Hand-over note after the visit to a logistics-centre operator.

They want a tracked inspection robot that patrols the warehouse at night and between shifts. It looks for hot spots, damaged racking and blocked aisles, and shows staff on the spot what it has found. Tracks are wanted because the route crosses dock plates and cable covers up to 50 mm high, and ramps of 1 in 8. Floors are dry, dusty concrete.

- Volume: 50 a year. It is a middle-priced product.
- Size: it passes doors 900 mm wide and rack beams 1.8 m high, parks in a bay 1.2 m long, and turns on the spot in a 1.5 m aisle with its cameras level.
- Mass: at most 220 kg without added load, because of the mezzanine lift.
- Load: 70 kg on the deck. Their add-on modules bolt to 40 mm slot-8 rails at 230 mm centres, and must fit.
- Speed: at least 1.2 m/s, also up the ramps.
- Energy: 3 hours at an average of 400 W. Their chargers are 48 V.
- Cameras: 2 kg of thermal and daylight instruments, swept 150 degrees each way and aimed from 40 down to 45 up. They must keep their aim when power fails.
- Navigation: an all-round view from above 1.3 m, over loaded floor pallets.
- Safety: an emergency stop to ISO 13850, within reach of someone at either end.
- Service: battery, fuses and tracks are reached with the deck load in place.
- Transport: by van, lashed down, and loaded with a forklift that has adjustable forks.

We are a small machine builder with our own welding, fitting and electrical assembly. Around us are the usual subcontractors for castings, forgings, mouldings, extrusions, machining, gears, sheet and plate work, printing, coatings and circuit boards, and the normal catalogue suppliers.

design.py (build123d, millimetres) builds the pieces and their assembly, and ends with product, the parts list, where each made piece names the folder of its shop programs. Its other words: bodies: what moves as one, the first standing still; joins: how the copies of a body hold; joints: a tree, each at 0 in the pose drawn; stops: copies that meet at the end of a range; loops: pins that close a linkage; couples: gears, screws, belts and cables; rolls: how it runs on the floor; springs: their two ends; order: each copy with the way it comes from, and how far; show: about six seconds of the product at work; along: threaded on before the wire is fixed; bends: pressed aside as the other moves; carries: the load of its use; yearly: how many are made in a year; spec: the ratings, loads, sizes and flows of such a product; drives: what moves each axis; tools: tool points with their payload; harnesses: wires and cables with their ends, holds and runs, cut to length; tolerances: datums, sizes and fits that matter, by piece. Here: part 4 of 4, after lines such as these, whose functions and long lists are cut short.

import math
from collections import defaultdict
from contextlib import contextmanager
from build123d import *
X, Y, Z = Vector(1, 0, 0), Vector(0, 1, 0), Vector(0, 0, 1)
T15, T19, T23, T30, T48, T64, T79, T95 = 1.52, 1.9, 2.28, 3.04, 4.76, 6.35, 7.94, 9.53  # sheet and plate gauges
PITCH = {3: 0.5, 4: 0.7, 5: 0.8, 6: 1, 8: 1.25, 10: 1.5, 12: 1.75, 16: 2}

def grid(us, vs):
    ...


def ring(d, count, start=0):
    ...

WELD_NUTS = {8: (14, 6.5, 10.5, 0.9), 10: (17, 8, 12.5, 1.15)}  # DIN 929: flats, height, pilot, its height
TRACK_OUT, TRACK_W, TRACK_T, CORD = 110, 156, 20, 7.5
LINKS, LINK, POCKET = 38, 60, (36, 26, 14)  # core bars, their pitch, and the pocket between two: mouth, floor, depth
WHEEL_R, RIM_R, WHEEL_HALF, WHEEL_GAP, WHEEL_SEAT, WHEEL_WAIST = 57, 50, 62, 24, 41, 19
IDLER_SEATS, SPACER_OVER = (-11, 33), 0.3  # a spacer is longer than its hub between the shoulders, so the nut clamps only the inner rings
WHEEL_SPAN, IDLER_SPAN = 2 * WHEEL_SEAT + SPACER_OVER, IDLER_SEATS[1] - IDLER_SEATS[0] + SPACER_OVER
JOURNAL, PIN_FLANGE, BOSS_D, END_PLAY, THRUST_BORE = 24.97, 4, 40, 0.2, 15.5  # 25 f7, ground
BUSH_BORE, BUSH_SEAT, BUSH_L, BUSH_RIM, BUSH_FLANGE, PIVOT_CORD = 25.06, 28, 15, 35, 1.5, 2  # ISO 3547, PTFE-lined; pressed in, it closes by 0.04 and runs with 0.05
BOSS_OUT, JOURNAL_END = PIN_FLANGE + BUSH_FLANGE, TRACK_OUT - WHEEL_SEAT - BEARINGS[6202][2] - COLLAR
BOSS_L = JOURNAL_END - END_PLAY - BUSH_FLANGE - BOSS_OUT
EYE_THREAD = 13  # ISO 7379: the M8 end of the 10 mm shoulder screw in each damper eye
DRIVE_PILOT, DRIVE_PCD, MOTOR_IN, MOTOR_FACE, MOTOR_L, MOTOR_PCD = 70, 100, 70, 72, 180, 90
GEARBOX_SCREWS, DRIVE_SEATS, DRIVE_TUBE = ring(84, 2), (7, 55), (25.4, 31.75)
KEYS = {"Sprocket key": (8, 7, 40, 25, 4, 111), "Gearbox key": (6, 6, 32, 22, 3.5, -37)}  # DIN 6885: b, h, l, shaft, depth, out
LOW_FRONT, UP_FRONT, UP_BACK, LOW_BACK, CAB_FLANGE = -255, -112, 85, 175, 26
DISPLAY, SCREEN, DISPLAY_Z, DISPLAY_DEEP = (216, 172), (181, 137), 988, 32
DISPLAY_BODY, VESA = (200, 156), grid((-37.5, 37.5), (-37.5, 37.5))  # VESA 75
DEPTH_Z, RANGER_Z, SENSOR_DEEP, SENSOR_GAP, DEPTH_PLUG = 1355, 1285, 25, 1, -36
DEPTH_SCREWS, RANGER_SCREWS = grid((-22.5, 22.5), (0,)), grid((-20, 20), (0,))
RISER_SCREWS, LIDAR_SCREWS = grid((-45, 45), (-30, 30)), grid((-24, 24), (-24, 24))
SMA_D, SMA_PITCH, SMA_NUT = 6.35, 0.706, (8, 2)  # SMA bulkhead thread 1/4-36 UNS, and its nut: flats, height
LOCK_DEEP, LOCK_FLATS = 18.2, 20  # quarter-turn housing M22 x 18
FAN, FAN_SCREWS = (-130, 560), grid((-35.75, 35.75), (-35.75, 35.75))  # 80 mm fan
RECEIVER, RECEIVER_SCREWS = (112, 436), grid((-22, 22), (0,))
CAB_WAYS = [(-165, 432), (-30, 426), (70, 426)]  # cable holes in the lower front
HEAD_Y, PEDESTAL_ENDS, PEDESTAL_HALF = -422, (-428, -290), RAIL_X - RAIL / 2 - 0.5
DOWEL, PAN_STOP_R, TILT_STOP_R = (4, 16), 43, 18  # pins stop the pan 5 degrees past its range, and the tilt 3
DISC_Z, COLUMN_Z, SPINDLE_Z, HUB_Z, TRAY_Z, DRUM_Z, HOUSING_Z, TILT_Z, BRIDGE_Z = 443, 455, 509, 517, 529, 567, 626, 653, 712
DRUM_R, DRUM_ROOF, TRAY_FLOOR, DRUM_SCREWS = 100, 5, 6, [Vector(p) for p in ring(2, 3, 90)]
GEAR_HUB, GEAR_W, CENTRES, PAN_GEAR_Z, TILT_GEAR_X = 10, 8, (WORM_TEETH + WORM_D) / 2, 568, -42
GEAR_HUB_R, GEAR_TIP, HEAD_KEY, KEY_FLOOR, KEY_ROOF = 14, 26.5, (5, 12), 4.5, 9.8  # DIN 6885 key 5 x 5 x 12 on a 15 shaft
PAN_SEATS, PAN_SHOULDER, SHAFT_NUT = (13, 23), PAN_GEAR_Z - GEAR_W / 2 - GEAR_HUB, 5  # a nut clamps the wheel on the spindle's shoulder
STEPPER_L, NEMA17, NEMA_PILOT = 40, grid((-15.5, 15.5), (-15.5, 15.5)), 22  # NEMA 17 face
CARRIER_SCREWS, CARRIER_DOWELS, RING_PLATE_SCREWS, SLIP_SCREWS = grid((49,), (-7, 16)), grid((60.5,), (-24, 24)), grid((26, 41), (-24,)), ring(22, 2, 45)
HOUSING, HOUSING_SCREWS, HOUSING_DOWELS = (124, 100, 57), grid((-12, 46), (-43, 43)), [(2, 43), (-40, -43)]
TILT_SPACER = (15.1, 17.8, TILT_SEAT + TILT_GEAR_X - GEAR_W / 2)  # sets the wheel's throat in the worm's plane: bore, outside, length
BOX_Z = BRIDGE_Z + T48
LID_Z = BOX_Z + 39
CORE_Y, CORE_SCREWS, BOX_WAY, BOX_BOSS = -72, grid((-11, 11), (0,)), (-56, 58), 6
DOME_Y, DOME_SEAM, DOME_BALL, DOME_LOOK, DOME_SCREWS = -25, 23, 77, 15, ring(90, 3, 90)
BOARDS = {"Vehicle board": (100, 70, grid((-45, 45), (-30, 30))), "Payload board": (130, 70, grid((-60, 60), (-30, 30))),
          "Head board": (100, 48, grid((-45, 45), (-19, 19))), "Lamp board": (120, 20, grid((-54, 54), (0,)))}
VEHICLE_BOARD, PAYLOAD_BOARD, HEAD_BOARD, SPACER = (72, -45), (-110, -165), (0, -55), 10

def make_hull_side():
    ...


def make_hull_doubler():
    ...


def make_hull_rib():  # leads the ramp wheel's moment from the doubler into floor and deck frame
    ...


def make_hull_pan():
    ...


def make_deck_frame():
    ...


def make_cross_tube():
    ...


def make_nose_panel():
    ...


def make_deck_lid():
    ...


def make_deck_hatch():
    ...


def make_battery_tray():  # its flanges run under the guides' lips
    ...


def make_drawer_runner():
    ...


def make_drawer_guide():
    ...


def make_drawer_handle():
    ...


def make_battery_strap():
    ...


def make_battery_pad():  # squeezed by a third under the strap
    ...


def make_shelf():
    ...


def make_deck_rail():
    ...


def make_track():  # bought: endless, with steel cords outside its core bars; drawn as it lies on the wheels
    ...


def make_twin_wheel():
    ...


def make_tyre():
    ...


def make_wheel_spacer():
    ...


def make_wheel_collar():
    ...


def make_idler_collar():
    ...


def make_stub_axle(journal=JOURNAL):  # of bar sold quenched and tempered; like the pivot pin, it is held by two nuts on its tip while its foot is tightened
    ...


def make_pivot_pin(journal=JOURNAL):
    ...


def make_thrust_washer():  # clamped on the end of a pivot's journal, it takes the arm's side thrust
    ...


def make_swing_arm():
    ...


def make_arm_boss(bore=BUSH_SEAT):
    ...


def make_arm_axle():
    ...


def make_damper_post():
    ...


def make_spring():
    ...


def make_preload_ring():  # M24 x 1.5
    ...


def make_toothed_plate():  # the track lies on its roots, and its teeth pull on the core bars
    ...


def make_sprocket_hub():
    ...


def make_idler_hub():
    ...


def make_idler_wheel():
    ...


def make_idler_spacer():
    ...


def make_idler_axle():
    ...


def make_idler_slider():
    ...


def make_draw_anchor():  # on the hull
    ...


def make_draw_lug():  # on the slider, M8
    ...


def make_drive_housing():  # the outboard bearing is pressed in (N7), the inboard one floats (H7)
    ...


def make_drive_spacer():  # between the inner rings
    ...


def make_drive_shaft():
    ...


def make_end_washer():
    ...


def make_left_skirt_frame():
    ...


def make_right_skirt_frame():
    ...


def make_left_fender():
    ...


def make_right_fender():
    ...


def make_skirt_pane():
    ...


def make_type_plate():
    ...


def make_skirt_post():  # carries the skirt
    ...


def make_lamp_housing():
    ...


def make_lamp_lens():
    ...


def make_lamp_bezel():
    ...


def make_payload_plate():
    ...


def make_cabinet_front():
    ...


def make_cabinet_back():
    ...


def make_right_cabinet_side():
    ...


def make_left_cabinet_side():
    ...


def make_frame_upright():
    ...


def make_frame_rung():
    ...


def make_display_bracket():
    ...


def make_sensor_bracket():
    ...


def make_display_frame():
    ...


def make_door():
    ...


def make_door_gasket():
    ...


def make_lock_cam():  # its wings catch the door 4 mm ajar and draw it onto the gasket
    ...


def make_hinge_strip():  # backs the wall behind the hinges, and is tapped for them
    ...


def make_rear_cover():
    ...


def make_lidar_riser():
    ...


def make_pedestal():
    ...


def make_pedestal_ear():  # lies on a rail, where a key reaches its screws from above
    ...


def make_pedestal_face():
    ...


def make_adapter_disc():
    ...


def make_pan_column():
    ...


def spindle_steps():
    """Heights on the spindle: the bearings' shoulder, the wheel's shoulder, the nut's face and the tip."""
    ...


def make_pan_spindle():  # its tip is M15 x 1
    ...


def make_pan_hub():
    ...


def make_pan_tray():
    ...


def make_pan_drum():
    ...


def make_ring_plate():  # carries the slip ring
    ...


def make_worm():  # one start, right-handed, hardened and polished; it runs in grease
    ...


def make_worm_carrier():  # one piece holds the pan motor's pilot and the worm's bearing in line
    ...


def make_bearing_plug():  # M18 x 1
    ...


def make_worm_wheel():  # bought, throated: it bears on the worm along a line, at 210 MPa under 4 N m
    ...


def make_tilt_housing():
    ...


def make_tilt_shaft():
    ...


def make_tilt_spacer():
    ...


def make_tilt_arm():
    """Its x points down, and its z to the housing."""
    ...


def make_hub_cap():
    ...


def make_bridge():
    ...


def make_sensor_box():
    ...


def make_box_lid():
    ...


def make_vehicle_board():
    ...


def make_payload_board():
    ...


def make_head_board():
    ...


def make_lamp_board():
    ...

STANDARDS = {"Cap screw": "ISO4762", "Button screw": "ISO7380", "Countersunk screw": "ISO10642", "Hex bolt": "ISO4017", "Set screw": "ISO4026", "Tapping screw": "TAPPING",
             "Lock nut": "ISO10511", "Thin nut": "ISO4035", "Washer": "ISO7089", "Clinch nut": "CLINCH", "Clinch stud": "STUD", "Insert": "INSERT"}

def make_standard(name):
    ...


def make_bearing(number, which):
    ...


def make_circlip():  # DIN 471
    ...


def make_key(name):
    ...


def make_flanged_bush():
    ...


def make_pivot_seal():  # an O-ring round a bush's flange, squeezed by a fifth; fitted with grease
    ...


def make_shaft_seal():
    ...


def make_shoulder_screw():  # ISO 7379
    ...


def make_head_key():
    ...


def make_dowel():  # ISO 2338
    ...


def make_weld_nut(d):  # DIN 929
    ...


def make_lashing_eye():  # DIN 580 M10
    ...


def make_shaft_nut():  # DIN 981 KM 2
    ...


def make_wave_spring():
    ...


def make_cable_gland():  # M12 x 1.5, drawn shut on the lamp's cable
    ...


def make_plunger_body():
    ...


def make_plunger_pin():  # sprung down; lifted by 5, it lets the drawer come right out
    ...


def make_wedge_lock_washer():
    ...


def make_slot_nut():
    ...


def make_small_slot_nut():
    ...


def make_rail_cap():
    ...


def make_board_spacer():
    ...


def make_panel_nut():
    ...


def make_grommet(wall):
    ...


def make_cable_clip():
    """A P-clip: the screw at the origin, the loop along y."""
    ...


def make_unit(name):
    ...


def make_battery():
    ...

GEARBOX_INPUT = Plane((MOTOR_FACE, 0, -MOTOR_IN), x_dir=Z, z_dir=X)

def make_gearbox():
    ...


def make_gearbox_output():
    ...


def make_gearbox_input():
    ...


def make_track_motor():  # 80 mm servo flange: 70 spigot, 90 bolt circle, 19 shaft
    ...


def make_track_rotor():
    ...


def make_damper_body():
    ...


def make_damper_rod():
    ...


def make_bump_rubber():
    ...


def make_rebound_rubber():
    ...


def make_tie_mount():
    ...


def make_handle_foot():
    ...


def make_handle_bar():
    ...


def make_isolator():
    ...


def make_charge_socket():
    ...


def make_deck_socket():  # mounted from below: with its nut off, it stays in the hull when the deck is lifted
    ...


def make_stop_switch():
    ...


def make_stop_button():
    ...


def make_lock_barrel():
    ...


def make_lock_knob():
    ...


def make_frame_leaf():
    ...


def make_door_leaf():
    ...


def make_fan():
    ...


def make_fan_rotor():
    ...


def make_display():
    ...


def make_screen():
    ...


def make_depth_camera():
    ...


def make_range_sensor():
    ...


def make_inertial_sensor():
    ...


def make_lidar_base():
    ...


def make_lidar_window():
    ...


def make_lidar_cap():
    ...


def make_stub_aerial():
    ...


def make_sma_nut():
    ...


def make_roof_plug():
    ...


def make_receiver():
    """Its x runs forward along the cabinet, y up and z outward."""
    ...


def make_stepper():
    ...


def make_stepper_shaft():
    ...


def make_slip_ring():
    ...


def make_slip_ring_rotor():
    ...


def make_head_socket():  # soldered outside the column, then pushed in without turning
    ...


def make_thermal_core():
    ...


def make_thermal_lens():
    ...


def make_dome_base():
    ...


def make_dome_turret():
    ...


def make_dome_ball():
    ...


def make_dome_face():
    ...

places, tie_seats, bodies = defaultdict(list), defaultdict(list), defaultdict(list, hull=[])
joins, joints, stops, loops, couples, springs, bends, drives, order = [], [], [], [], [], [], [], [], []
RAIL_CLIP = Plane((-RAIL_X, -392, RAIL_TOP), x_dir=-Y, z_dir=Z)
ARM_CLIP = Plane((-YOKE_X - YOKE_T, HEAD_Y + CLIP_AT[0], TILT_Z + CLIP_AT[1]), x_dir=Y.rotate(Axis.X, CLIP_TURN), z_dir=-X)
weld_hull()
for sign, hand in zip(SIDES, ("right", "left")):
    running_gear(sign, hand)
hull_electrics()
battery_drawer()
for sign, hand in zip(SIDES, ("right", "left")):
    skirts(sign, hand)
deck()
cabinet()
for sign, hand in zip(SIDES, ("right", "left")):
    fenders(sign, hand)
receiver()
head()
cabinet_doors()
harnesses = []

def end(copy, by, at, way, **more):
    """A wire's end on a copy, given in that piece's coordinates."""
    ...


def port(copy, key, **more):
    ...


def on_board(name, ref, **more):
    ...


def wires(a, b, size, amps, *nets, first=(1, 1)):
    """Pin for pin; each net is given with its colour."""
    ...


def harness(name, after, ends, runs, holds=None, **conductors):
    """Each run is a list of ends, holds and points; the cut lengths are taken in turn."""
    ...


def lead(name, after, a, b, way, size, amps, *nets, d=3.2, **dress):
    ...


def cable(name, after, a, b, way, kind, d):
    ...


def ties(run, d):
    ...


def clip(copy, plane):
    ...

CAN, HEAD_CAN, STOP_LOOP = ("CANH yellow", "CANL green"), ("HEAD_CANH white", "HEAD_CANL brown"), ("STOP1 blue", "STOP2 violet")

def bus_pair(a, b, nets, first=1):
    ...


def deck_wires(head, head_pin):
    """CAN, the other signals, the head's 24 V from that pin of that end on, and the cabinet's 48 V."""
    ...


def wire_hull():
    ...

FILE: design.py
def wire_cabinet():
    after, hub = "@cabinet", lambda ref: on_board("Payload", ref)
    computer, router, interface = (lambda key, unit=unit: port(unit + "-1", key) for unit in ("Computer", "Router", "Lidar interface"))
    harness("Over deck", after, {"deck": end("Deck socket-1", "M17 12", (0, 0, -18), -Z), "board": hub("J8"), "supply": port("Converter-1", "in")},
            [{"via": ["deck", (42, 50, 500), (22, -40, 470), "fork"], "cover": "braid"}, ["fork", (-50, -185, 465), "board"], ["fork", (100, -200, 485), "supply"]],
            {"fork": {"at": (22, -120, 450), "along": -Y}}, **deck_wires("board", 8))
    lead("Cabinet supply", after, port("Converter-1", "out"), hub("J1"), [(135, -170, 500), (-20, -160, 480)], "AWG16", 6.5, "+12V red", "GND black")
    lead("Computer", after, hub("J3"), computer("power"), [(-132, -100, 515)], "AWG22", 2.5, "COMPUTER_12V red", "GND black", *CAN, *HEAD_CAN, cover="twisted")
    lead("Display supply", after, hub("J4"), port("Display-1", "power"), [(-80, -60, 600), "t1", (-35, 5, 890)], "AWG22", 0.7, "DISPLAY_12V red", "GND black")
    lead("Lidar supply", after, hub("J5"), interface("power"), [(-70, -120, 450), (35, -90, 425), (45, 20, 425), (130, 100, 480)], "AWG22", 1.4, "LIDAR_12V red", "GND black")
    lead("Router supply", after, hub("J6"), router("power"), [(-50, -135, 470), (120, -100, 495)], "AWG22", 1.5, "ROUTER_12V red", "GND black")
    lead("Fan", after, hub("J7"), end("Fan-1", "lead", (0, -40, 18), -Y), [(-20, -130, 480), (150, -125, 455), "t1"], "AWG24", 0.2, "FAN_12V red", "GND black")
    rear, front = (end(f"Stop switch-{k}", "screw", (0, 0, -40), -Z, pitch=4.5) for k in (1, 2))
    harness("Stop", after, {"board": hub("J9"), "rear": rear, "front": front},
            [{"via": ["board", (-70, -140, 560), "fork"], "cover": "sleeve"}, {"via": ["fork", (70, 30, 690), "rear"], "cover": "sleeve"}, {"via": ["fork", "t1", "t2", "front"], "cover": "twisted"}],
            {"fork": {"at": (0, -55, 625), "along": Vector(14, 17, 13).normalized()}, **ties("Stop", 3.6)},
            wires=[[net, a, b, f"AWG24 {colour}", 0.3] for net, a, b, colour in (
                ("BASE_12V", "board.1", "front.1", "orange"), ("STOP1_LINK", "front.2", "rear.1", "grey"), ("STOP1", "board.2", "rear.2", "blue"),
                ("BASE_12V", "board.3", "front.3", "orange"), ("STOP2_LINK", "front.4", "rear.3", "white"), ("STOP2", "board.4", "rear.4", "violet"))])
    lead("Receiver", "Receiver-1", hub("J10"), port("Receiver-1", "lead"), [(-160, -175, 480), (-178, -60, 450), (-168, 40, 435), (-160, 95, 436)], "AWG24", 0.1, "GND black", "BASE_12V red", "SBUS white")
    cable("Video", after, computer("hdmi"), port("Display-1", "hdmi"), ["t1", (-95, 5, 895)], "HDMI cable", 5.5)
    cable("Depth camera", after, computer("usb 1"), port("Depth camera-1", "usb"), ["t1", "t2", (-60, -5, 1325)], "USB cable", 4)
    cable("Range sensor", after, computer("usb 2"), port("Range sensor-1", "usb"), ["t1", "t2", (-35, -5, 1265)], "USB cable", 4)
    cable("Lidar", after, interface("lidar"), port("Lidar base-1", "lead"), ["t1", "t2"], "lidar data cable", 6)
    cable("Aerial", after, router("aerial"), end("Stub aerial-1", "SMA", (0, 0, -10), -Z), ["t1", "t2"], "coax", 2.8)
    cable("Computer network", after, computer("lan"), router("lan 1"), [(20, -7, 550)], "Cat6 patch cable", 4)
    cable("Lidar network", after, interface("lan"), router("lan 3"), [(108, 35, 535)], "Cat6 patch cable", 4)


def wire_head():
    last, near = "Cable clip-2", lambda x, y, z: (x, HEAD_Y + y, z)
    ways = [[(x, LOW_FRONT + dy, z) for dy in (-15, 15)] for x, z in CAB_WAYS]
    feed = ("VIN red", "GND black", *CAN)
    lead("Column", "Slip ring-1", end("Slip ring rotor-1", "lead", (0, 0, -25), -Z, pitch=1), end("Head socket-1", "solder", (0, 0, -14), -Z, pitch=2), [near(0, 0, 505), near(12, 20, 485), near(24, 4, 468), near(4, -6, 472)], "AWG26 PTFE", 1.8, *feed, cover="twisted")
    lead("Slip ring", "Head board-1", end("Slip ring-1", "lead", (0, 0, 2), Z, pitch=1.2), on_board("Head", "J1"), [near(0, -15, 612), near(0, -36, 590)], "AWG26 PTFE", 1.8, *feed, cover="twisted")
    for k, (axis, ref, way) in enumerate((("PAN", "J3", [near(33, 45, 610), near(33, -22, 608)]), ("TILT", "J2", [near(-42, -15, 590)])), 1):
        nets = [f"{axis}_{pin} {colour}" for pin, colour in (("A2", "black"), ("A1", "green"), ("B1", "red"), ("B2", "blue"))] + ["+3V3 orange", "GND brown", f"{axis}_CLK white", f"{axis}_DATA yellow"]
        lead(f"{axis.title()} motor", "Head board-1", port(f"Stepper-{k}", "lead"), on_board("Head", ref), way, "AWG26", 1.5, *nets)
    supply, outward = {"wires": wires("a", "b", "AWG22", 1.8, "HEAD_24V red", "GND black"), "cables": bus_pair("a", "b", HEAD_CAN, 3)}, Vector(-0.9, 0, -0.4).normalized()
    inline = lambda way, other: {"by": "Mini-Fit 2x2", "at": near(-112, -22, 419), "out": way, "row": Y, "mates": other}  # parts when the head comes off
    harness("Head tail", last, {"a": end("Head socket-1", "M8 4", (0, 0, 12), Z, exit=-Z), "b": inline(-outward, "Head supply.a")}, [["a", near(-42, -80, 450), near(-40, -45, 428), "t1", "b"]], ties("Head tail", 4.4), **supply)
    harness("Head supply", last, {"a": inline(outward, "Head tail.b"), "b": on_board("Payload", "J2")},
            [["a", near(-162, 0, 388), "t2", near(-155, 115, 412), *ways[0], "t1", (-175, -150, 478), "b"]], ties("Head supply", 4.4), **supply)
    harness("Inertial sensor", "Adapter disc-1", {"a": port("Inertial sensor-1", "usb"), "b": port("Computer-1", "usb 3", after=last)}, [["a", "t2", *ways[2], "t1", (45, -130, 490), (-10, -90, 550), "b"]],
            {key: hold | ({"after": last} if key == "t1" else {}) for key, hold in ties("Inertial sensor", 4).items()}, cables=[{"kind": "USB cable", "d": 4, "from": "a", "to": "b"}])
    to_arm = [near(*BOX_WAY, BOX_Z), near(-80, 32, 705)]
    loop = [(-105, -420, 640), (-165, -395, 515), (-222, -405, 440), (-165, -404, 410)]
    harness("Head cameras", "@sensor box",
            {"dome": end("Dome base-1", "JST GH 8", (0, 0, 0), -Z), "thermal": end("Thermal core-1", "lead", (-10, 20, 4), Y),
             "a": port("Router-1", "lan 2", fitted_in_place=True, after=last), "b": port("Router-1", "lan 4", fitted_in_place=True, after=last)},
            [["dome", near(-15, 15, 735), *to_arm, "arm"], ["thermal", near(-35, 15, 745), *to_arm, "arm"], {"via": ["arm", *loop, "rail"], "cover": "ties"},
             ["rail", (-60, -395, 410), (-30, -340, 420), *ways[1], "fork"], ["fork", (60, -95, 530), "a"], ["fork", (80, -105, 530), "b"]],
            {"arm": clip("Cable clip-2", ARM_CLIP), "rail": clip("Cable clip-1", RAIL_CLIP), "fork": {"at": (15, -170, 510), "along": Vector(1, 1, 1).normalized()}},
            cables=[{"kind": f"{colour} flexible Cat5e robot cable", "d": 3.6, "from": a, "to": b, "amps": 0.2} for colour, a, b in (("white", "dome", "a"), ("black", "thermal", "b"))])


wire_hull()
wire_cabinet()
wire_head()


# ---------------------------------------------------------------- Parts list

BLACK, WHITE, GREY, BEIGE, RED = "#1c1d20 paint", "#dfe1e6 paint", "#b4b9b8 paint", "#b5b5aa paint", "#7d1a26 paint"
ZINC, DARK_STEEL, ALLOY, ANODISED, DARK_PLASTIC, RUBBER = "zinc steel", "blackened steel", "aluminium", "#1c1d20 anodised aluminium", "#17181b plastic", "black rubber"
MADE = {
    ("mild steel S235", BLACK): ["Hull pan", "Deck frame", "Cross tube", "Drawer runner", "Drawer guide", "Battery tray", "Battery strap", "Drawer handle"],
    ("mild steel S235", ZINC): ["End washer", "Bearing plug", "Lock cam", "Ring plate"],
    ("mild steel S235", GREY): ["Frame upright", "Frame rung", "Hinge strip"],
    ("structural steel S355", BLACK): ["Hull side", "Hull doubler", "Hull rib", "Swing arm", "Arm boss", "Arm axle", "Idler slider", "Idler axle", "Draw anchor", "Draw lug"],
    ("wear steel 450 HB", BLACK): ["Toothed plate"],
    ("alloy steel 42CrMo4", DARK_STEEL): ["Stub axle"],
    ("steel C45", DARK_STEEL): ["Pivot pin", "Thrust washer", "Damper post", "Drive shaft", "Tilt shaft", "Tilt spacer", "Worm", "Wheel spacer", "Idler spacer", "Drive spacer", "Wheel collar", "Idler collar"],
    ("steel DC01", GREY): ["Cabinet front", "Cabinet back", "Left cabinet side", "Right cabinet side", "Display bracket", "Sensor bracket"],
    ("spring steel", DARK_STEEL): ["Spring"],
    ("aluminium 5052-H32", WHITE): ["Nose panel", "Deck lid", "Deck hatch", "Left fender", "Right fender"],
    ("aluminium 5052-H32", RED): ["Left skirt frame", "Right skirt frame"],
    ("aluminium 5052-H32", GREY): ["Door", "Rear cover", "Display frame"],
    ("aluminium 5052-H32", ALLOY): ["Shelf", "Pedestal", "Pedestal face", "Pedestal ear"],
    ("aluminium 5052-H32", "#66676a paint"): ["Type plate", "Payload plate"],
    ("aluminium 5052-H32", "#9a9d9c paint"): ["Box lid"],
    ("aluminium 5052-H32", BEIGE): ["Bridge"],
    ("aluminium 6061-T6", ALLOY): ["Adapter disc", "Lidar riser", "Skirt post", "Preload ring", "Drive housing", "Worm carrier"],
    ("aluminium 7075-T6", ANODISED): ["Sprocket hub"],
    ("aluminium 6061-T6", ANODISED): ["Twin wheel", "Idler hub", "Pan column", "Pan spindle", "Pan hub", "Pan tray", "Hub cap"],
    ("aluminium 6061-T6", BEIGE): ["Pan drum", "Tilt housing", "Tilt arm"],
    ("aluminium 6063-T6", ALLOY): ["Deck rail"],
    ("rubber NR", RUBBER): ["Tyre"],
    ("PA6", "#26272a plastic"): ["Idler wheel"],
    ("foam", "black foam"): ["Battery pad", "Door gasket"],
    ("ASA", "#2b2d31 plastic"): ["Lamp housing"],
    ("ASA", "#9a9d9c plastic"): ["Sensor box"],
    ("ABS", "#26292e plastic"): ["Skirt pane", "Lamp bezel"],
    ("acrylic", "clear"): ["Lamp lens"],
    ("FR4", "green"): list(BOARDS),
}


def thread(d, start, end, points=((0, 0),), plane=Plane.XY, male=False, pitch=None):
    return [{"male": male, "d": d, "pitch": pitch or PITCH[d], "from": plane.from_local_coords((u, v, start)), "to": plane.from_local_coords((u, v, end))} for u, v in points]


def barrel_thread(deep):
    return thread(22, 0, -deep, male=True, pitch=1.5)


def bought(sold_as, *parts, **more):
    """The parts of one bought item, each as name, finish, grams and its threads."""
    return {name: {"bought": sold_as, "finish": finish, "grams": grams, **({"threads": sum(threads, [])} if threads else {}), **more} for name, finish, grams, *threads in parts}


pieces = {name: {"folder": name.lower().replace(" ", "_"), "material": material, "finish": finish} for (material, finish), names in MADE.items() for name in names}
pieces |= {name: {"bought": f"{STANDARDS[kind]} {size}"} for name in places for kind, _, size in [name.rpartition(" ")] if kind in STANDARDS}
pieces |= {name: {"bought": f"BEARING {name.split()[1]}"} for name in places if name.endswith((" inner", " outer"))}
pieces["Dowel"] = {"bought": f"ISO2338 {DOWEL[0]}x{DOWEL[1]}"}
pieces["Pivot seal"] = {"bought": f"ORING {BUSH_RIM}x{PIVOT_CORD}", "material": "rubber NBR"}
pieces["Cable gland"] = {"bought": "GLAND M12"}
pieces["Clinch stud M5x12"]["finish"] = WHITE
pieces["Cap screw M6x16"]["finish"] = pieces["Cap screw M5x16"]["finish"] = ZINC
for item in [
    bought("circlip DIN 471 25", ("Circlip 25", DARK_STEEL, 2.1), material="spring steel"),
    *(bought(f"parallel key DIN 6885 A {b}x{h}x{l}", (name, "steel", 12), material="steel C45") for name, (b, h, l, *_) in KEYS.items()),
    *(bought(f"rubber grommet 20 x 14 for a {t} wall", (f"{name} grommet", RUBBER, 2), material="rubber EPDM") for name, t in (("Fender", 3), ("Cabinet", 1.5))),
    bought("PTFE-lined wrapped flanged bronze bush ISO 3547, 25 x 28 x 16.5, self-lubricating", ("Flanged bush", "bronze", 20), material="phosphor bronze"),
    bought("nested wave spring 20.5 x 26, 3.4 free, 120 N/mm", ("Wave spring", DARK_STEEL, 1.6), material="spring steel", flexible=True),
    bought("shaft nut DIN 981 KM 2, M15 x 1, thread lock", ("Shaft nut", "steel", 10, thread(15, 0, SHAFT_NUT, pitch=1)), material="steel C45"),
    bought("eye bolt DIN 580 M10, 230 kg", ("Lashing eye", ZINC, 110, thread(10, 0, -17, male=True)), material="mild steel S235"),
    bought("radial shaft seal 32 x 52 x 7", ("Shaft seal", RUBBER, 12), material="rubber NBR"),
    bought("shoulder screw ISO 7379 10 x 16, M8, thread lock", ("Shoulder screw", DARK_STEEL, 24, thread(8, 0, -EYE_THREAD, male=True)), material="alloy steel 42CrMo4"),
    bought("parallel key DIN 6885 A 5x5x12", ("Head key", "steel", 2), material="steel C45"),
    *(bought(f"weld nut DIN 929 M{d}", (name, BLACK, grams, thread(d, -WELD_NUTS[d][3], WELD_NUTS[d][1])), material="mild steel S235") for name, d, grams in (("Weld nut", 8, 6), ("Weld nut M10", 10, 10))),
    bought("index plunger M8 x 1, 4 mm pin, with spring", ("Plunger body", ZINC, 10, thread(8, 0, -3.5, male=True, pitch=1)), ("Plunger pin", DARK_STEEL, 7)),
    bought(f"endless rubber track {TRACK_W} x {LINK} x {LINKS}, with steel cords, core bars and guide horns", ("Track", RUBBER, 10500), material="rubber NR"),
    bought("throated worm wheel, module 1, 50 teeth, right-handed, bore 15 H7 with keyway", ("Worm wheel", "bronze", 163, thread(5, KEY_ROOF, GEAR_HUB_R, [(0, GEAR_HUB / 2)], Plane.YZ)), material="phosphor bronze"),
    bought("wedge lock washer pair M8, 8.7 x 13.5 x 2.5", ("Wedge lock washer", ZINC, 2), material="spring steel"),
    bought("slot 8 nut M8", ("Slot nut", ZINC, 15, thread(8, 0, -7)), material="mild steel S235"),
    bought("slot 8 nut M4", ("Small slot nut", ZINC, 12, thread(4, 0, -7)), material="mild steel S235"),
    bought("profile end cap 40 x 40", ("Rail cap", DARK_PLASTIC, 6), material="PA6"),
    bought("hexagon spacer M3 x 10, male and female", ("Board spacer", "brass", 2, thread(3, 0, -4.5, male=True), thread(3, SPACER, SPACER - 7)), material="brass C360"),
    bought("panel nut M22 x 1.5", ("Panel nut", "nickel", 8, thread(22, 0, 4, pitch=1.5)), material="brass C360"),
    bought("P-clip for a 7 mm cable", ("Cable clip", DARK_PLASTIC, 1), material="PA6"),
    bought("adhesive cable tie mount 19 x 19", ("Tie mount", "#e8e6dc plastic", 1), material="PA6"),
    bought("lithium battery 48 V 35 Ah with BMS protection, thermistor and 40 A fuse at its terminal", ("Battery", "#2d4a78 paint", 13000)),
    bought("right-angle bevel planetary gearbox 15:1, size 90, hollow output 22, 100 N m",
           ("Gearbox", ALLOY, 3200, thread(8, -T48, -T48 - 16, ring(DRIVE_PCD, 4, 45)), thread(6, -T48, -T48 - 12, GEARBOX_SCREWS), thread(6, 0, -14, ring(MOTOR_PCD, 4, 45), GEARBOX_INPUT)),
           ("Gearbox output", "steel", 700), ("Gearbox input", "steel", 180)),
    bought("brushless servo motor 48 V 650 W 3000 rpm, 80 flange, with Hall sensors, 1024-line encoder and 4 N m brake", ("Track motor", BLACK, 2700), ("Track rotor", "steel", 600)),
    bought("coil-over damper, 157 between eyes, 29 stroke", ("Damper body", DARK_STEEL, 170, thread(24, 15, 50, male=True, pitch=1.5)), ("Damper rod", "chrome", 90)),
    bought("coil-over damper, 157 between eyes, 29 stroke", ("Bump rubber", RUBBER, 5), ("Rebound rubber", RUBBER, 1), material="rubber NR"),
    bought("servo drive 48 V 20 A, 50 A peak, CAN, with two-channel STO (12 V inputs), safe brake output and inrush limiter", ("Servo drive", BLACK, 480)),
    bought("brake chopper 56 V with its 2.2 ohm resistor, 2 kJ a pulse", ("Brake chopper", ALLOY, 260)),
    bought("fuse block 58 V with three buses and a return bar: 3 x 20 A, 10 A, 2 x 5 A, 3 A", ("Fuse block", DARK_PLASTIC, 260)),
    bought("DC contactor 48 V 100 A with mirror contact, coil 12 V 3 W", ("Contactor", "#d8d8d0 plastic", 250)),
    bought("DC-DC converter 48 V to 12 V 150 W", ("Converter", ALLOY, 300)),
    bought("DC-DC converter 48 V to 12 V 30 W, limited to 3 A", ("Base converter", ALLOY, 250)),
    bought("DC-DC converter 48 V to 24 V 60 W, limited to 3 A", ("Head converter", ALLOY, 250)),
    bought("fanless Jetson computer 12 V 30 W with two CAN ports", ("Computer", "#3a3c40 paint", 1300)),
    bought("4G router with four-port PoE switch 12 V 18 W", ("Router", "#2f3e55 paint", 420)),
    bought("lidar interface box 12 V", ("Lidar interface", ALLOY, 110)),
    bought("battery isolator switch 48 V 63 A", ("Isolator", "#b3201b plastic", 70, barrel_thread(36))),
    bought("charge socket M17, 2 poles, 58 V 14 A", ("Charge socket", "nickel", 40, barrel_thread(18))),
    bought("rear-mounting panel socket M17, 12 poles, 58 V", ("Deck socket", "nickel", 40, barrel_thread(18))),
    bought("emergency stop button 22 mm, latching, two NC contacts", ("Stop switch", "#e3c01c plastic", 45, barrel_thread(40)), ("Stop button", "#c0281e plastic", 15)),
    bought("tubular handle, 160 centres", ("Handle foot", DARK_PLASTIC, 15, thread(6, 0, 10)), ("Handle bar", ALLOY, 55)),
    bought("quarter-turn wing latch with detent", ("Lock barrel", "chrome", 30, barrel_thread(18)), ("Lock knob", DARK_PLASTIC, 20, thread(4, -LOCK_DEEP - 1.7, -10))),
    bought("torque hinge 40 x 62, 180 degrees", ("Frame leaf", BLACK, 40), ("Door leaf", BLACK, 45, thread(4, 0, 7 - T19, grid((-30,), (-12, 12)), Plane.XZ))),
    bought("fan 80 x 25 with brushless motor, 12 V 2 W", ("Fan", DARK_PLASTIC, 55, thread(4, 0, 10, FAN_SCREWS)), ("Fan rotor", DARK_PLASTIC, 30)),
    bought("9 inch panel display 12 V 8 W, VESA 75", ("Display", "#0e0e10 plastic", 850, thread(4, -DISPLAY_DEEP, 8 - DISPLAY_DEEP, VESA)), ("Screen", "#26332c plastic", 70)),
    bought("stereo depth camera 90 x 25 x 25, USB", ("Depth camera", DARK_PLASTIC, 72, thread(3, -SENSOR_DEEP, 6 - SENSOR_DEEP, DEPTH_SCREWS))),
    bought("time-of-flight range sensor, USB", ("Range sensor", DARK_PLASTIC, 45, thread(3, -SENSOR_DEEP, 6 - SENSOR_DEEP, RANGER_SCREWS))),
    bought("inertial measurement unit, USB", ("Inertial sensor", "#5b5f66 paint", 70, thread(3, 0, 7, grid((0,), (-22, 22))))),
    bought("spinning lidar, 85 mm, 16 W", ("Lidar base", ALLOY, 270, thread(4, 0, 8, LIDAR_SCREWS)), ("Lidar window", "#101113 plastic", 130), ("Lidar cap", ALLOY, 90)),
    bought("4G stub antenna, 45 high, with bulkhead SMA", ("Stub aerial", DARK_PLASTIC, 15, thread(SMA_D, 0, -10, male=True, pitch=SMA_PITCH))),
    bought("SMA bulkhead nut 1/4-36 UNS", ("SMA nut", "nickel", 0.4, thread(SMA_D, 0, SMA_NUT[1], pitch=SMA_PITCH)), material="brass C360"),
    bought("blanking cap for an antenna hole", ("Roof plug", "#a9adad plastic", 6, thread(6, 0, -8, male=True))),
    bought("radio control receiver 12 V, SBUS, with two swivel aerials", ("Receiver", "#2c2a2a plastic", 70, thread(3, 0, 6, RECEIVER_SCREWS))),
    bought("NEMA 17 stepper motor 0.45 N m 1.5 A with multi-turn absolute encoder", ("Stepper", BLACK, 310, thread(3, 0, -6, NEMA17)), ("Stepper shaft", "steel", 8)),
    bought("capsule slip ring 12.5 mm, 4 ways, 2 A", ("Slip ring", DARK_PLASTIC, 8), ("Slip ring rotor", DARK_PLASTIC, 2)),
    bought("flanged panel socket M8, 4 poles", ("Head socket", DARK_STEEL, 18)),
    bought("thermal network camera core, PoE 3 W", ("Thermal core", BLACK, 80, thread(3, -16, -10, CORE_SCREWS), thread(25, 20, 10, plane=Plane.XZ, pitch=0.5))),
    bought("germanium lens 19 mm, M25 x 0.5", ("Thermal lens", "#0e0e10 plastic", 35, thread(25, -3, -15, male=True, pitch=0.5))),
    bought("pan-tilt dome network camera without aerials, with servo motors and encoders, PoE 6 W", ("Dome base", "#dfe2e0 plastic", 170, thread(4, 0, 8, DOME_SCREWS)), ("Dome turret", "#dfe2e0 plastic", 140),
           ("Dome ball", "#dfe2e0 plastic", 150), ("Dome face", "#14151b plastic", 20)),
]:
    pieces |= item


def dowelled(points, face, z):
    """Dowel holes that set a worm's mesh: reamed in one set-up, and placed from the face that seats and from the first of them."""
    (x, y), _ = points
    return {"general": "ISO 2768-mK", "datums": [[x + DOWEL[0], y, face], [x, y, z]],
            "features": [{"at": [*p, z], "d": DOWEL[0], "size": "H7", "position": 0.02} for p in points]}


def stepped(datum, *faces, within=0.05):
    """Faces that set a worm wheel's throat, a spring's length or a bearing's place along the axis, each from the datum face."""
    return {"general": "ISO 2768-mK", "datums": [datum], "features": [{"at": at, "place": within} for at in faces]}


def copies(name, piece):
    return [place * piece for place in places[name]]


if __name__ == "__main__":
    assembly = Compound(children=[
        *copies("Hull pan", make_hull_pan()),  # Hull pan
        *copies("Drawer runner", make_drawer_runner()),  # Drawer runner
        *copies("Hull side", make_hull_side()),  # Hull side
        *copies("Cross tube", make_cross_tube()),  # Cross tube
        *copies("Deck frame", make_deck_frame()),  # Deck frame
        *copies("Hull doubler", make_hull_doubler()),  # Hull doubler
        *copies("Hull rib", make_hull_rib()),  # Hull rib
        *copies("Weld nut", make_weld_nut(8)),  # Weld nut
        *copies("Weld nut M10", make_weld_nut(10)),  # Weld nut M10
        *copies("Draw anchor", make_draw_anchor()),  # Draw anchor
        *copies("Clinch nut M5", make_standard("Clinch nut M5")),  # Clinch nut M5
        *copies("Stub axle", make_stub_axle()),  # Stub axle
        *copies("Pivot pin", make_pivot_pin()),  # Pivot pin
        *copies("Lock nut M16", make_standard("Lock nut M16")),  # Lock nut M16
        *copies("Damper post", make_damper_post()),  # Damper post
        *copies("Lock nut M12", make_standard("Lock nut M12")),  # Lock nut M12
        *copies("Skirt post", make_skirt_post()),  # Skirt post
        *copies("Cap screw M10x25", make_standard("Cap screw M10x25")),  # Cap screw M10x25
        *copies("Cable gland", make_cable_gland()),  # Cable gland
        *copies("Arm boss", make_arm_boss()),  # Arm boss
        *copies("Swing arm", make_swing_arm()),  # Swing arm
        *copies("Arm axle", make_arm_axle()),  # Arm axle
        *copies("Flanged bush", make_flanged_bush()),  # Flanged bush
        *copies("Pivot seal", make_pivot_seal()),  # Pivot seal
        *copies("Thrust washer", make_thrust_washer()),  # Thrust washer
        *copies("Damper body", make_damper_body()),  # Damper body
        *copies("Damper rod", make_damper_rod()),  # Damper rod
        *copies("Bump rubber", make_bump_rubber()),  # Bump rubber
        *copies("Rebound rubber", make_rebound_rubber()),  # Rebound rubber
        *copies("Spring", make_spring()),  # Spring
        *copies("Preload ring", make_preload_ring()),  # Preload ring
        *copies("Shoulder screw", make_shoulder_screw()),  # Shoulder screw
        *copies("Gearbox", make_gearbox()),  # Gearbox
        *copies("Gearbox output", make_gearbox_output()),  # Gearbox output
        *copies("Gearbox input", make_gearbox_input()),  # Gearbox input
        *copies("Track motor", make_track_motor()),  # Track motor
        *copies("Track rotor", make_track_rotor()),  # Track rotor
        *copies("Cap screw M6x20", make_standard("Cap screw M6x20")),  # Cap screw M6x20
        *copies("Cap screw M6x12", make_standard("Cap screw M6x12")),  # Cap screw M6x12
        *copies("Drive housing", make_drive_housing()),  # Drive housing
        *copies("Drive shaft", make_drive_shaft()),  # Drive shaft
        *copies("Bearing 6205 outer", make_bearing(6205, "outer")),  # Bearing 6205 outer
        *copies("Bearing 6205 inner", make_bearing(6205, "inner")),  # Bearing 6205 inner
        *copies("Drive spacer", make_drive_spacer()),  # Drive spacer
        *copies("Circlip 25", make_circlip()),  # Circlip 25
        *copies("Shaft seal", make_shaft_seal()),  # Shaft seal
        *copies("Sprocket key", make_key("Sprocket key")),  # Sprocket key
        *copies("Gearbox key", make_key("Gearbox key")),  # Gearbox key
        *copies("Cap screw M8x30", make_standard("Cap screw M8x30")),  # Cap screw M8x30
        *copies("Sprocket hub", make_sprocket_hub()),  # Sprocket hub
        *copies("Toothed plate", make_toothed_plate()),  # Toothed plate
        *copies("Cap screw M6x25", make_standard("Cap screw M6x25")),  # Cap screw M6x25
        *copies("End washer", make_end_washer()),  # End washer
        *copies("Cap screw M8x20", make_standard("Cap screw M8x20")),  # Cap screw M8x20
        *copies("Twin wheel", make_twin_wheel()),  # Twin wheel
        *copies("Tyre", make_tyre()),  # Tyre
        *copies("Bearing 6202 outer", make_bearing(6202, "outer")),  # Bearing 6202 outer
        *copies("Bearing 6202 inner", make_bearing(6202, "inner")),  # Bearing 6202 inner
        *copies("Wheel spacer", make_wheel_spacer()),  # Wheel spacer
        *copies("Wheel collar", make_wheel_collar()),  # Wheel collar
        *copies("Idler slider", make_idler_slider()),  # Idler slider
        *copies("Draw lug", make_draw_lug()),  # Draw lug
        *copies("Idler axle", make_idler_axle()),  # Idler axle
        *copies("Idler hub", make_idler_hub()),  # Idler hub
        *copies("Idler wheel", make_idler_wheel()),  # Idler wheel
        *copies("Washer M6", make_standard("Washer M6")),  # Washer M6
        *copies("Cap screw M6x30", make_standard("Cap screw M6x30")),  # Cap screw M6x30
        *copies("Bearing 6204 outer", make_bearing(6204, "outer")),  # Bearing 6204 outer
        *copies("Bearing 6204 inner", make_bearing(6204, "inner")),  # Bearing 6204 inner
        *copies("Idler spacer", make_idler_spacer()),  # Idler spacer
        *copies("Idler collar", make_idler_collar()),  # Idler collar
        *copies("Washer M8", make_standard("Washer M8")),  # Washer M8
        *copies("Cap screw M8x25", make_standard("Cap screw M8x25")),  # Cap screw M8x25
        *copies("Hex bolt M8x80", make_standard("Hex bolt M8x80")),  # Hex bolt M8x80
        *copies("Track", make_track()),  # Track
        *copies("Isolator", make_isolator()),  # Isolator
        *copies("Panel nut", make_panel_nut()),  # Panel nut
        *copies("Charge socket", make_charge_socket()),  # Charge socket
        *copies("Brake chopper", make_unit("Brake chopper")),  # Brake chopper
        *copies("Button screw M4x14", make_standard("Button screw M4x14")),  # Button screw M4x14
        *copies("Shelf", make_shelf()),  # Shelf
        *copies("Servo drive", make_unit("Servo drive")),  # Servo drive
        *copies("Cap screw M4x8", make_standard("Cap screw M4x8")),  # Cap screw M4x8
        *copies("Base converter", make_unit("Base converter")),  # Base converter
        *copies("Head converter", make_unit("Head converter")),  # Head converter
        *copies("Contactor", make_unit("Contactor")),  # Contactor
        *copies("Fuse block", make_unit("Fuse block")),  # Fuse block
        *copies("Board spacer", make_board_spacer()),  # Board spacer
        *copies("Vehicle board", make_vehicle_board()),  # Vehicle board
        *copies("Cap screw M3x6", make_standard("Cap screw M3x6")),  # Cap screw M3x6
        *copies("Button screw M4x10", make_standard("Button screw M4x10")),  # Button screw M4x10
        *copies("Tie mount", make_tie_mount()),  # Tie mount
        *copies("Drawer guide", make_drawer_guide()),  # Drawer guide
        *copies("Button screw M5x10", make_standard("Button screw M5x10")),  # Button screw M5x10
        *copies("Battery tray", make_battery_tray()),  # Battery tray
        *copies("Battery", make_battery()),  # Battery
        *copies("Battery strap", make_battery_strap()),  # Battery strap
        *copies("Drawer handle", make_drawer_handle()),  # Drawer handle
        *copies("Battery pad", make_battery_pad()),  # Battery pad
        *copies("Button screw M5x6", make_standard("Button screw M5x6")),  # Button screw M5x6
        *copies("Plunger body", make_plunger_body()),  # Plunger body
        *copies("Plunger pin", make_plunger_pin()),  # Plunger pin
        *copies("Right skirt frame", make_right_skirt_frame()),  # Right skirt frame
        *copies("Clinch nut M4", make_standard("Clinch nut M4")),  # Clinch nut M4
        *copies("Fender grommet", make_grommet(T30)),  # Fender grommet
        *copies("Countersunk screw M4x12", make_standard("Countersunk screw M4x12")),  # Countersunk screw M4x12
        *copies("Right fender", make_right_fender()),  # Right fender
        *copies("Clinch stud M5x12", make_standard("Clinch stud M5x12")),  # Clinch stud M5x12
        *copies("Skirt pane", make_skirt_pane()),  # Skirt pane
        *copies("Type plate", make_type_plate()),  # Type plate
        *copies("Handle bar", make_handle_bar()),  # Handle bar
        *copies("Handle foot", make_handle_foot()),  # Handle foot
        *copies("Button screw M6x10", make_standard("Button screw M6x10")),  # Button screw M6x10
        *copies("Lamp housing", make_lamp_housing()),  # Lamp housing
        *copies("Lamp board", make_lamp_board()),  # Lamp board
        *copies("Tapping screw 2.9x9.5", make_standard("Tapping screw 2.9x9.5")),  # Tapping screw 2.9x9.5
        *copies("Lamp lens", make_lamp_lens()),  # Lamp lens
        *copies("Lamp bezel", make_lamp_bezel()),  # Lamp bezel
        *copies("Button screw M5x12", make_standard("Button screw M5x12")),  # Button screw M5x12
        *copies("Button screw M4x8", make_standard("Button screw M4x8")),  # Button screw M4x8
        *copies("Lock nut M5", make_standard("Lock nut M5")),  # Lock nut M5
        *copies("Left skirt frame", make_left_skirt_frame()),  # Left skirt frame
        *copies("Left fender", make_left_fender()),  # Left fender
        *copies("Nose panel", make_nose_panel()),  # Nose panel
        *copies("Button screw M5x8", make_standard("Button screw M5x8")),  # Button screw M5x8
        *copies("Deck lid", make_deck_lid()),  # Deck lid
        *copies("Deck socket", make_deck_socket()),  # Deck socket
        *copies("Deck hatch", make_deck_hatch()),  # Deck hatch
        *copies("Set screw M10x16", make_standard("Set screw M10x16")),  # Set screw M10x16
        *copies("Lashing eye", make_lashing_eye()),  # Lashing eye
        *copies("Deck rail", make_deck_rail()),  # Deck rail
        *copies("Slot nut", make_slot_nut()),  # Slot nut
        *copies("Small slot nut", make_small_slot_nut()),  # Small slot nut
        *copies("Cap screw M6x40", make_standard("Cap screw M6x40")),  # Cap screw M6x40
        *copies("Rail cap", make_rail_cap()),  # Rail cap
        *copies("Payload plate", make_payload_plate()),  # Payload plate
        *copies("Computer", make_unit("Computer")),  # Computer
        *copies("Router", make_unit("Router")),  # Router
        *copies("Lidar interface", make_unit("Lidar interface")),  # Lidar interface
        *copies("Converter", make_unit("Converter")),  # Converter
        *copies("Payload board", make_payload_board()),  # Payload board
        *copies("Cabinet front", make_cabinet_front()),  # Cabinet front
        *copies("Display bracket", make_display_bracket()),  # Display bracket
        *copies("Sensor bracket", make_sensor_bracket()),  # Sensor bracket
        *copies("Right cabinet side", make_right_cabinet_side()),  # Right cabinet side
        *copies("Frame upright", make_frame_upright()),  # Frame upright
        *copies("Left cabinet side", make_left_cabinet_side()),  # Left cabinet side
        *copies("Frame rung", make_frame_rung()),  # Frame rung
        *copies("Cabinet back", make_cabinet_back()),  # Cabinet back
        *copies("Hinge strip", make_hinge_strip()),  # Hinge strip
        *copies("Cabinet grommet", make_grommet(T15)),  # Cabinet grommet
        *copies("Display frame", make_display_frame()),  # Display frame
        *copies("Display", make_display()),  # Display
        *copies("Screen", make_screen()),  # Screen
        *copies("Depth camera", make_depth_camera()),  # Depth camera
        *copies("Range sensor", make_range_sensor()),  # Range sensor
        *copies("Lidar riser", make_lidar_riser()),  # Lidar riser
        *copies("Lidar base", make_lidar_base()),  # Lidar base
        *copies("Lidar window", make_lidar_window()),  # Lidar window
        *copies("Lidar cap", make_lidar_cap()),  # Lidar cap
        *copies("Cap screw M4x16", make_standard("Cap screw M4x16")),  # Cap screw M4x16
        *copies("Cap screw M4x12", make_standard("Cap screw M4x12")),  # Cap screw M4x12
        *copies("Stub aerial", make_stub_aerial()),  # Stub aerial
        *copies("SMA nut", make_sma_nut()),  # SMA nut
        *copies("Thin nut M6", make_standard("Thin nut M6")),  # Thin nut M6
        *copies("Roof plug", make_roof_plug()),  # Roof plug
        *copies("Receiver", make_receiver()),  # Receiver
        *copies("Fan", make_fan()),  # Fan
        *copies("Fan rotor", make_fan_rotor()),  # Fan rotor
        *copies("Stop switch", make_stop_switch()),  # Stop switch
        *copies("Stop button", make_stop_button()),  # Stop button
        *copies("Wedge lock washer", make_wedge_lock_washer()),  # Wedge lock washer
        *copies("Button screw M8x20", make_standard("Button screw M8x20")),  # Button screw M8x20
        *copies("Pedestal", make_pedestal()),  # Pedestal
        *copies("Pedestal face", make_pedestal_face()),  # Pedestal face
        *copies("Pedestal ear", make_pedestal_ear()),  # Pedestal ear
        *copies("Inertial sensor", make_inertial_sensor()),  # Inertial sensor
        *copies("Button screw M3x8", make_standard("Button screw M3x8")),  # Button screw M3x8
        *copies("Adapter disc", make_adapter_disc()),  # Adapter disc
        *copies("Cap screw M6x16", make_standard("Cap screw M6x16")),  # Cap screw M6x16
        *copies("Pan column", make_pan_column()),  # Pan column
        *copies("Pan spindle", make_pan_spindle()),  # Pan spindle
        *copies("Dowel", make_dowel()),  # Dowel
        *copies("Cap screw M5x16", make_standard("Cap screw M5x16")),  # Cap screw M5x16
        *copies("Pan hub", make_pan_hub()),  # Pan hub
        *copies("Bearing 6004 outer", make_bearing(6004, "outer")),  # Bearing 6004 outer
        *copies("Bearing 6004 inner", make_bearing(6004, "inner")),  # Bearing 6004 inner
        *copies("Pan tray", make_pan_tray()),  # Pan tray
        *copies("Head key", make_head_key()),  # Head key
        *copies("Worm wheel", make_worm_wheel()),  # Worm wheel
        *copies("Set screw M5x6", make_standard("Set screw M5x6")),  # Set screw M5x6
        *copies("Wave spring", make_wave_spring()),  # Wave spring
        *copies("Shaft nut", make_shaft_nut()),  # Shaft nut
        *copies("Worm carrier", make_worm_carrier()),  # Worm carrier
        *copies("Stepper", make_stepper()),  # Stepper
        *copies("Stepper shaft", make_stepper_shaft()),  # Stepper shaft
        *copies("Worm", make_worm()),  # Worm
        *copies("Button screw M3x10", make_standard("Button screw M3x10")),  # Button screw M3x10
        *copies("Bearing 625 outer", make_bearing(625, "outer")),  # Bearing 625 outer
        *copies("Bearing 625 inner", make_bearing(625, "inner")),  # Bearing 625 inner
        *copies("Lock nut M4", make_standard("Lock nut M4")),  # Lock nut M4
        *copies("Bearing plug", make_bearing_plug()),  # Bearing plug
        *copies("Set screw M3x4", make_standard("Set screw M3x4")),  # Set screw M3x4
        *copies("Ring plate", make_ring_plate()),  # Ring plate
        *copies("Clinch nut M3", make_standard("Clinch nut M3")),  # Clinch nut M3
        *copies("Slip ring", make_slip_ring()),  # Slip ring
        *copies("Slip ring rotor", make_slip_ring_rotor()),  # Slip ring rotor
        *copies("Head socket", make_head_socket()),  # Head socket
        *copies("Head board", make_head_board()),  # Head board
        *copies("Pan drum", make_pan_drum()),  # Pan drum
        *copies("Countersunk screw M3x10", make_standard("Countersunk screw M3x10")),  # Countersunk screw M3x10
        *copies("Tilt housing", make_tilt_housing()),  # Tilt housing
        *copies("Bearing 6802 outer", make_bearing(6802, "outer")),  # Bearing 6802 outer
        *copies("Bearing 6802 inner", make_bearing(6802, "inner")),  # Bearing 6802 inner
        *copies("Tilt shaft", make_tilt_shaft()),  # Tilt shaft
        *copies("Tilt spacer", make_tilt_spacer()),  # Tilt spacer
        *copies("Tilt arm", make_tilt_arm()),  # Tilt arm
        *copies("Hub cap", make_hub_cap()),  # Hub cap
        *copies("Countersunk screw M5x12", make_standard("Countersunk screw M5x12")),  # Countersunk screw M5x12
        *copies("Set screw M4x5", make_standard("Set screw M4x5")),  # Set screw M4x5
        *copies("Countersunk screw M3x8", make_standard("Countersunk screw M3x8")),  # Countersunk screw M3x8
        *copies("Bridge", make_bridge()),  # Bridge
        *copies("Sensor box", make_sensor_box()),  # Sensor box
        *copies("Insert M3x4", make_standard("Insert M3x4")),  # Insert M3x4
        *copies("Thermal core", make_thermal_core()),  # Thermal core

        *copies("Cap screw M3x10", make_standard("Cap screw M3x10")),  # Cap screw M3x10
        *copies("Thermal lens", make_thermal_lens()),  # Thermal lens
        *copies("Washer M4", make_standard("Washer M4")),  # Washer M4
        *copies("Box lid", make_box_lid()),  # Box lid
        *copies("Dome base", make_dome_base()),  # Dome base
        *copies("Dome turret", make_dome_turret()),  # Dome turret
        *copies("Dome ball", make_dome_ball()),  # Dome ball
        *copies("Dome face", make_dome_face()),  # Dome face
        *copies("Cable clip", make_cable_clip()),  # Cable clip
        *copies("Button screw M4x12", make_standard("Button screw M4x12")),  # Button screw M4x12
        *copies("Door", make_door()),  # Door
        *copies("Door gasket", make_door_gasket()),  # Door gasket
        *copies("Door leaf", make_door_leaf()),  # Door leaf
        *copies("Frame leaf", make_frame_leaf()),  # Frame leaf
        *copies("Button screw M4x6", make_standard("Button screw M4x6")),  # Button screw M4x6
        *copies("Lock barrel", make_lock_barrel()),  # Lock barrel
        *copies("Lock knob", make_lock_knob()),  # Lock knob
        *copies("Lock cam", make_lock_cam()),  # Lock cam
        *copies("Countersunk screw M4x16", make_standard("Countersunk screw M4x16")),  # Countersunk screw M4x16
        *copies("Rear cover", make_rear_cover()),  # Rear cover
    ])

product = {
    "name": "Tracked warehouse inspection robot",
    "yearly": 50,
    "pieces": pieces,
    "bodies": bodies,
    "joins": joins,
    "joints": joints,
    "stops": stops,
    "loops": loops,
    "couples": couples,
    "springs": springs,
    "bends": bends,
    "drives": drives,
    # The road wheels roll inside the tracks, which carry them over the floor and steer by skidding
    "rolls": {"along": [0, -1, 0], "wheels": [["right middle wheel", "Tyre-4"], ["left middle wheel", "Tyre-14"]], "driven_by": "right middle wheel"},
    "tools": [{"on": "Box lid-1", "at": [0, HEAD_Y + 55, LID_Z + T30], "payload_kg": 2}],
    "carries": [{"on": ["Deck rail-1", "Deck rail-2"], "newtons": 700}],
    "tolerances": {"Pan tray": dowelled(CARRIER_DOWELS, TRAY_FLOOR, 3), "Worm carrier": dowelled(CARRIER_DOWELS, 0, 3),
                   "Pan drum": dowelled(HOUSING_DOWELS, HOUSING_Z - DRUM_Z, HOUSING_Z - DRUM_Z - 3), "Tilt housing": dowelled(HOUSING_DOWELS, 0, 3),
                   "Pan spindle": stepped([0, 11.5, spindle_steps()[0]], [0, 8.6, spindle_steps()[1]]),
                   "Pan hub": stepped([0, 19.7, PAN_SEATS[0]], [0, 19.7, PAN_SEATS[1]], [20, 20, TRAY_Z - HUB_Z]),
                   "Tilt spacer": stepped([0, 8.2, 0], [0, 8.2, TILT_SPACER[2]]), "Arm boss": stepped([0, 17, 0], [0, 17, BOSS_L]),
                   "Twin wheel": stepped([0, 16, -WHEEL_SEAT], [0, 16, WHEEL_SEAT], within=0.1), "Wheel spacer": stepped([0, 8.7, 0], [0, 8.7, WHEEL_SPAN], within=0.1),
                   "Idler hub": stepped(*([0, 22, z] for z in IDLER_SEATS), within=0.1), "Idler spacer": stepped([0, 11.5, 0], [0, 11.5, IDLER_SPAN], within=0.1),
                   **{name: stepped([0, 17, PIN_FLANGE], [0, 10, JOURNAL_END]) for name in ("Stub axle", "Pivot pin")}},
    "harnesses": harnesses,
    "order": order,
    "show": [{"move": {"right sprocket": 288, "left sprocket": 288}, "seconds": 2},
             {"move": {"pan": 70, "tilt": 35}, "seconds": 1.2},
             {"move": {"dome pan": -60, "dome tilt": 40}, "seconds": 1},
             {"move": {"pan": -70, "tilt": -25, "dome pan": 40, "dome tilt": 0}, "seconds": 2.4},
             {"move": {"pan": 0, "tilt": 0, "dome pan": 0, "right sprocket": 468, "left sprocket": 468}, "seconds": 1.4}],
    "spec": {"grams": 170000, "size": [790, 1020, 1491], "volts": 48, "watts": 400, "run_hours": 3},
}
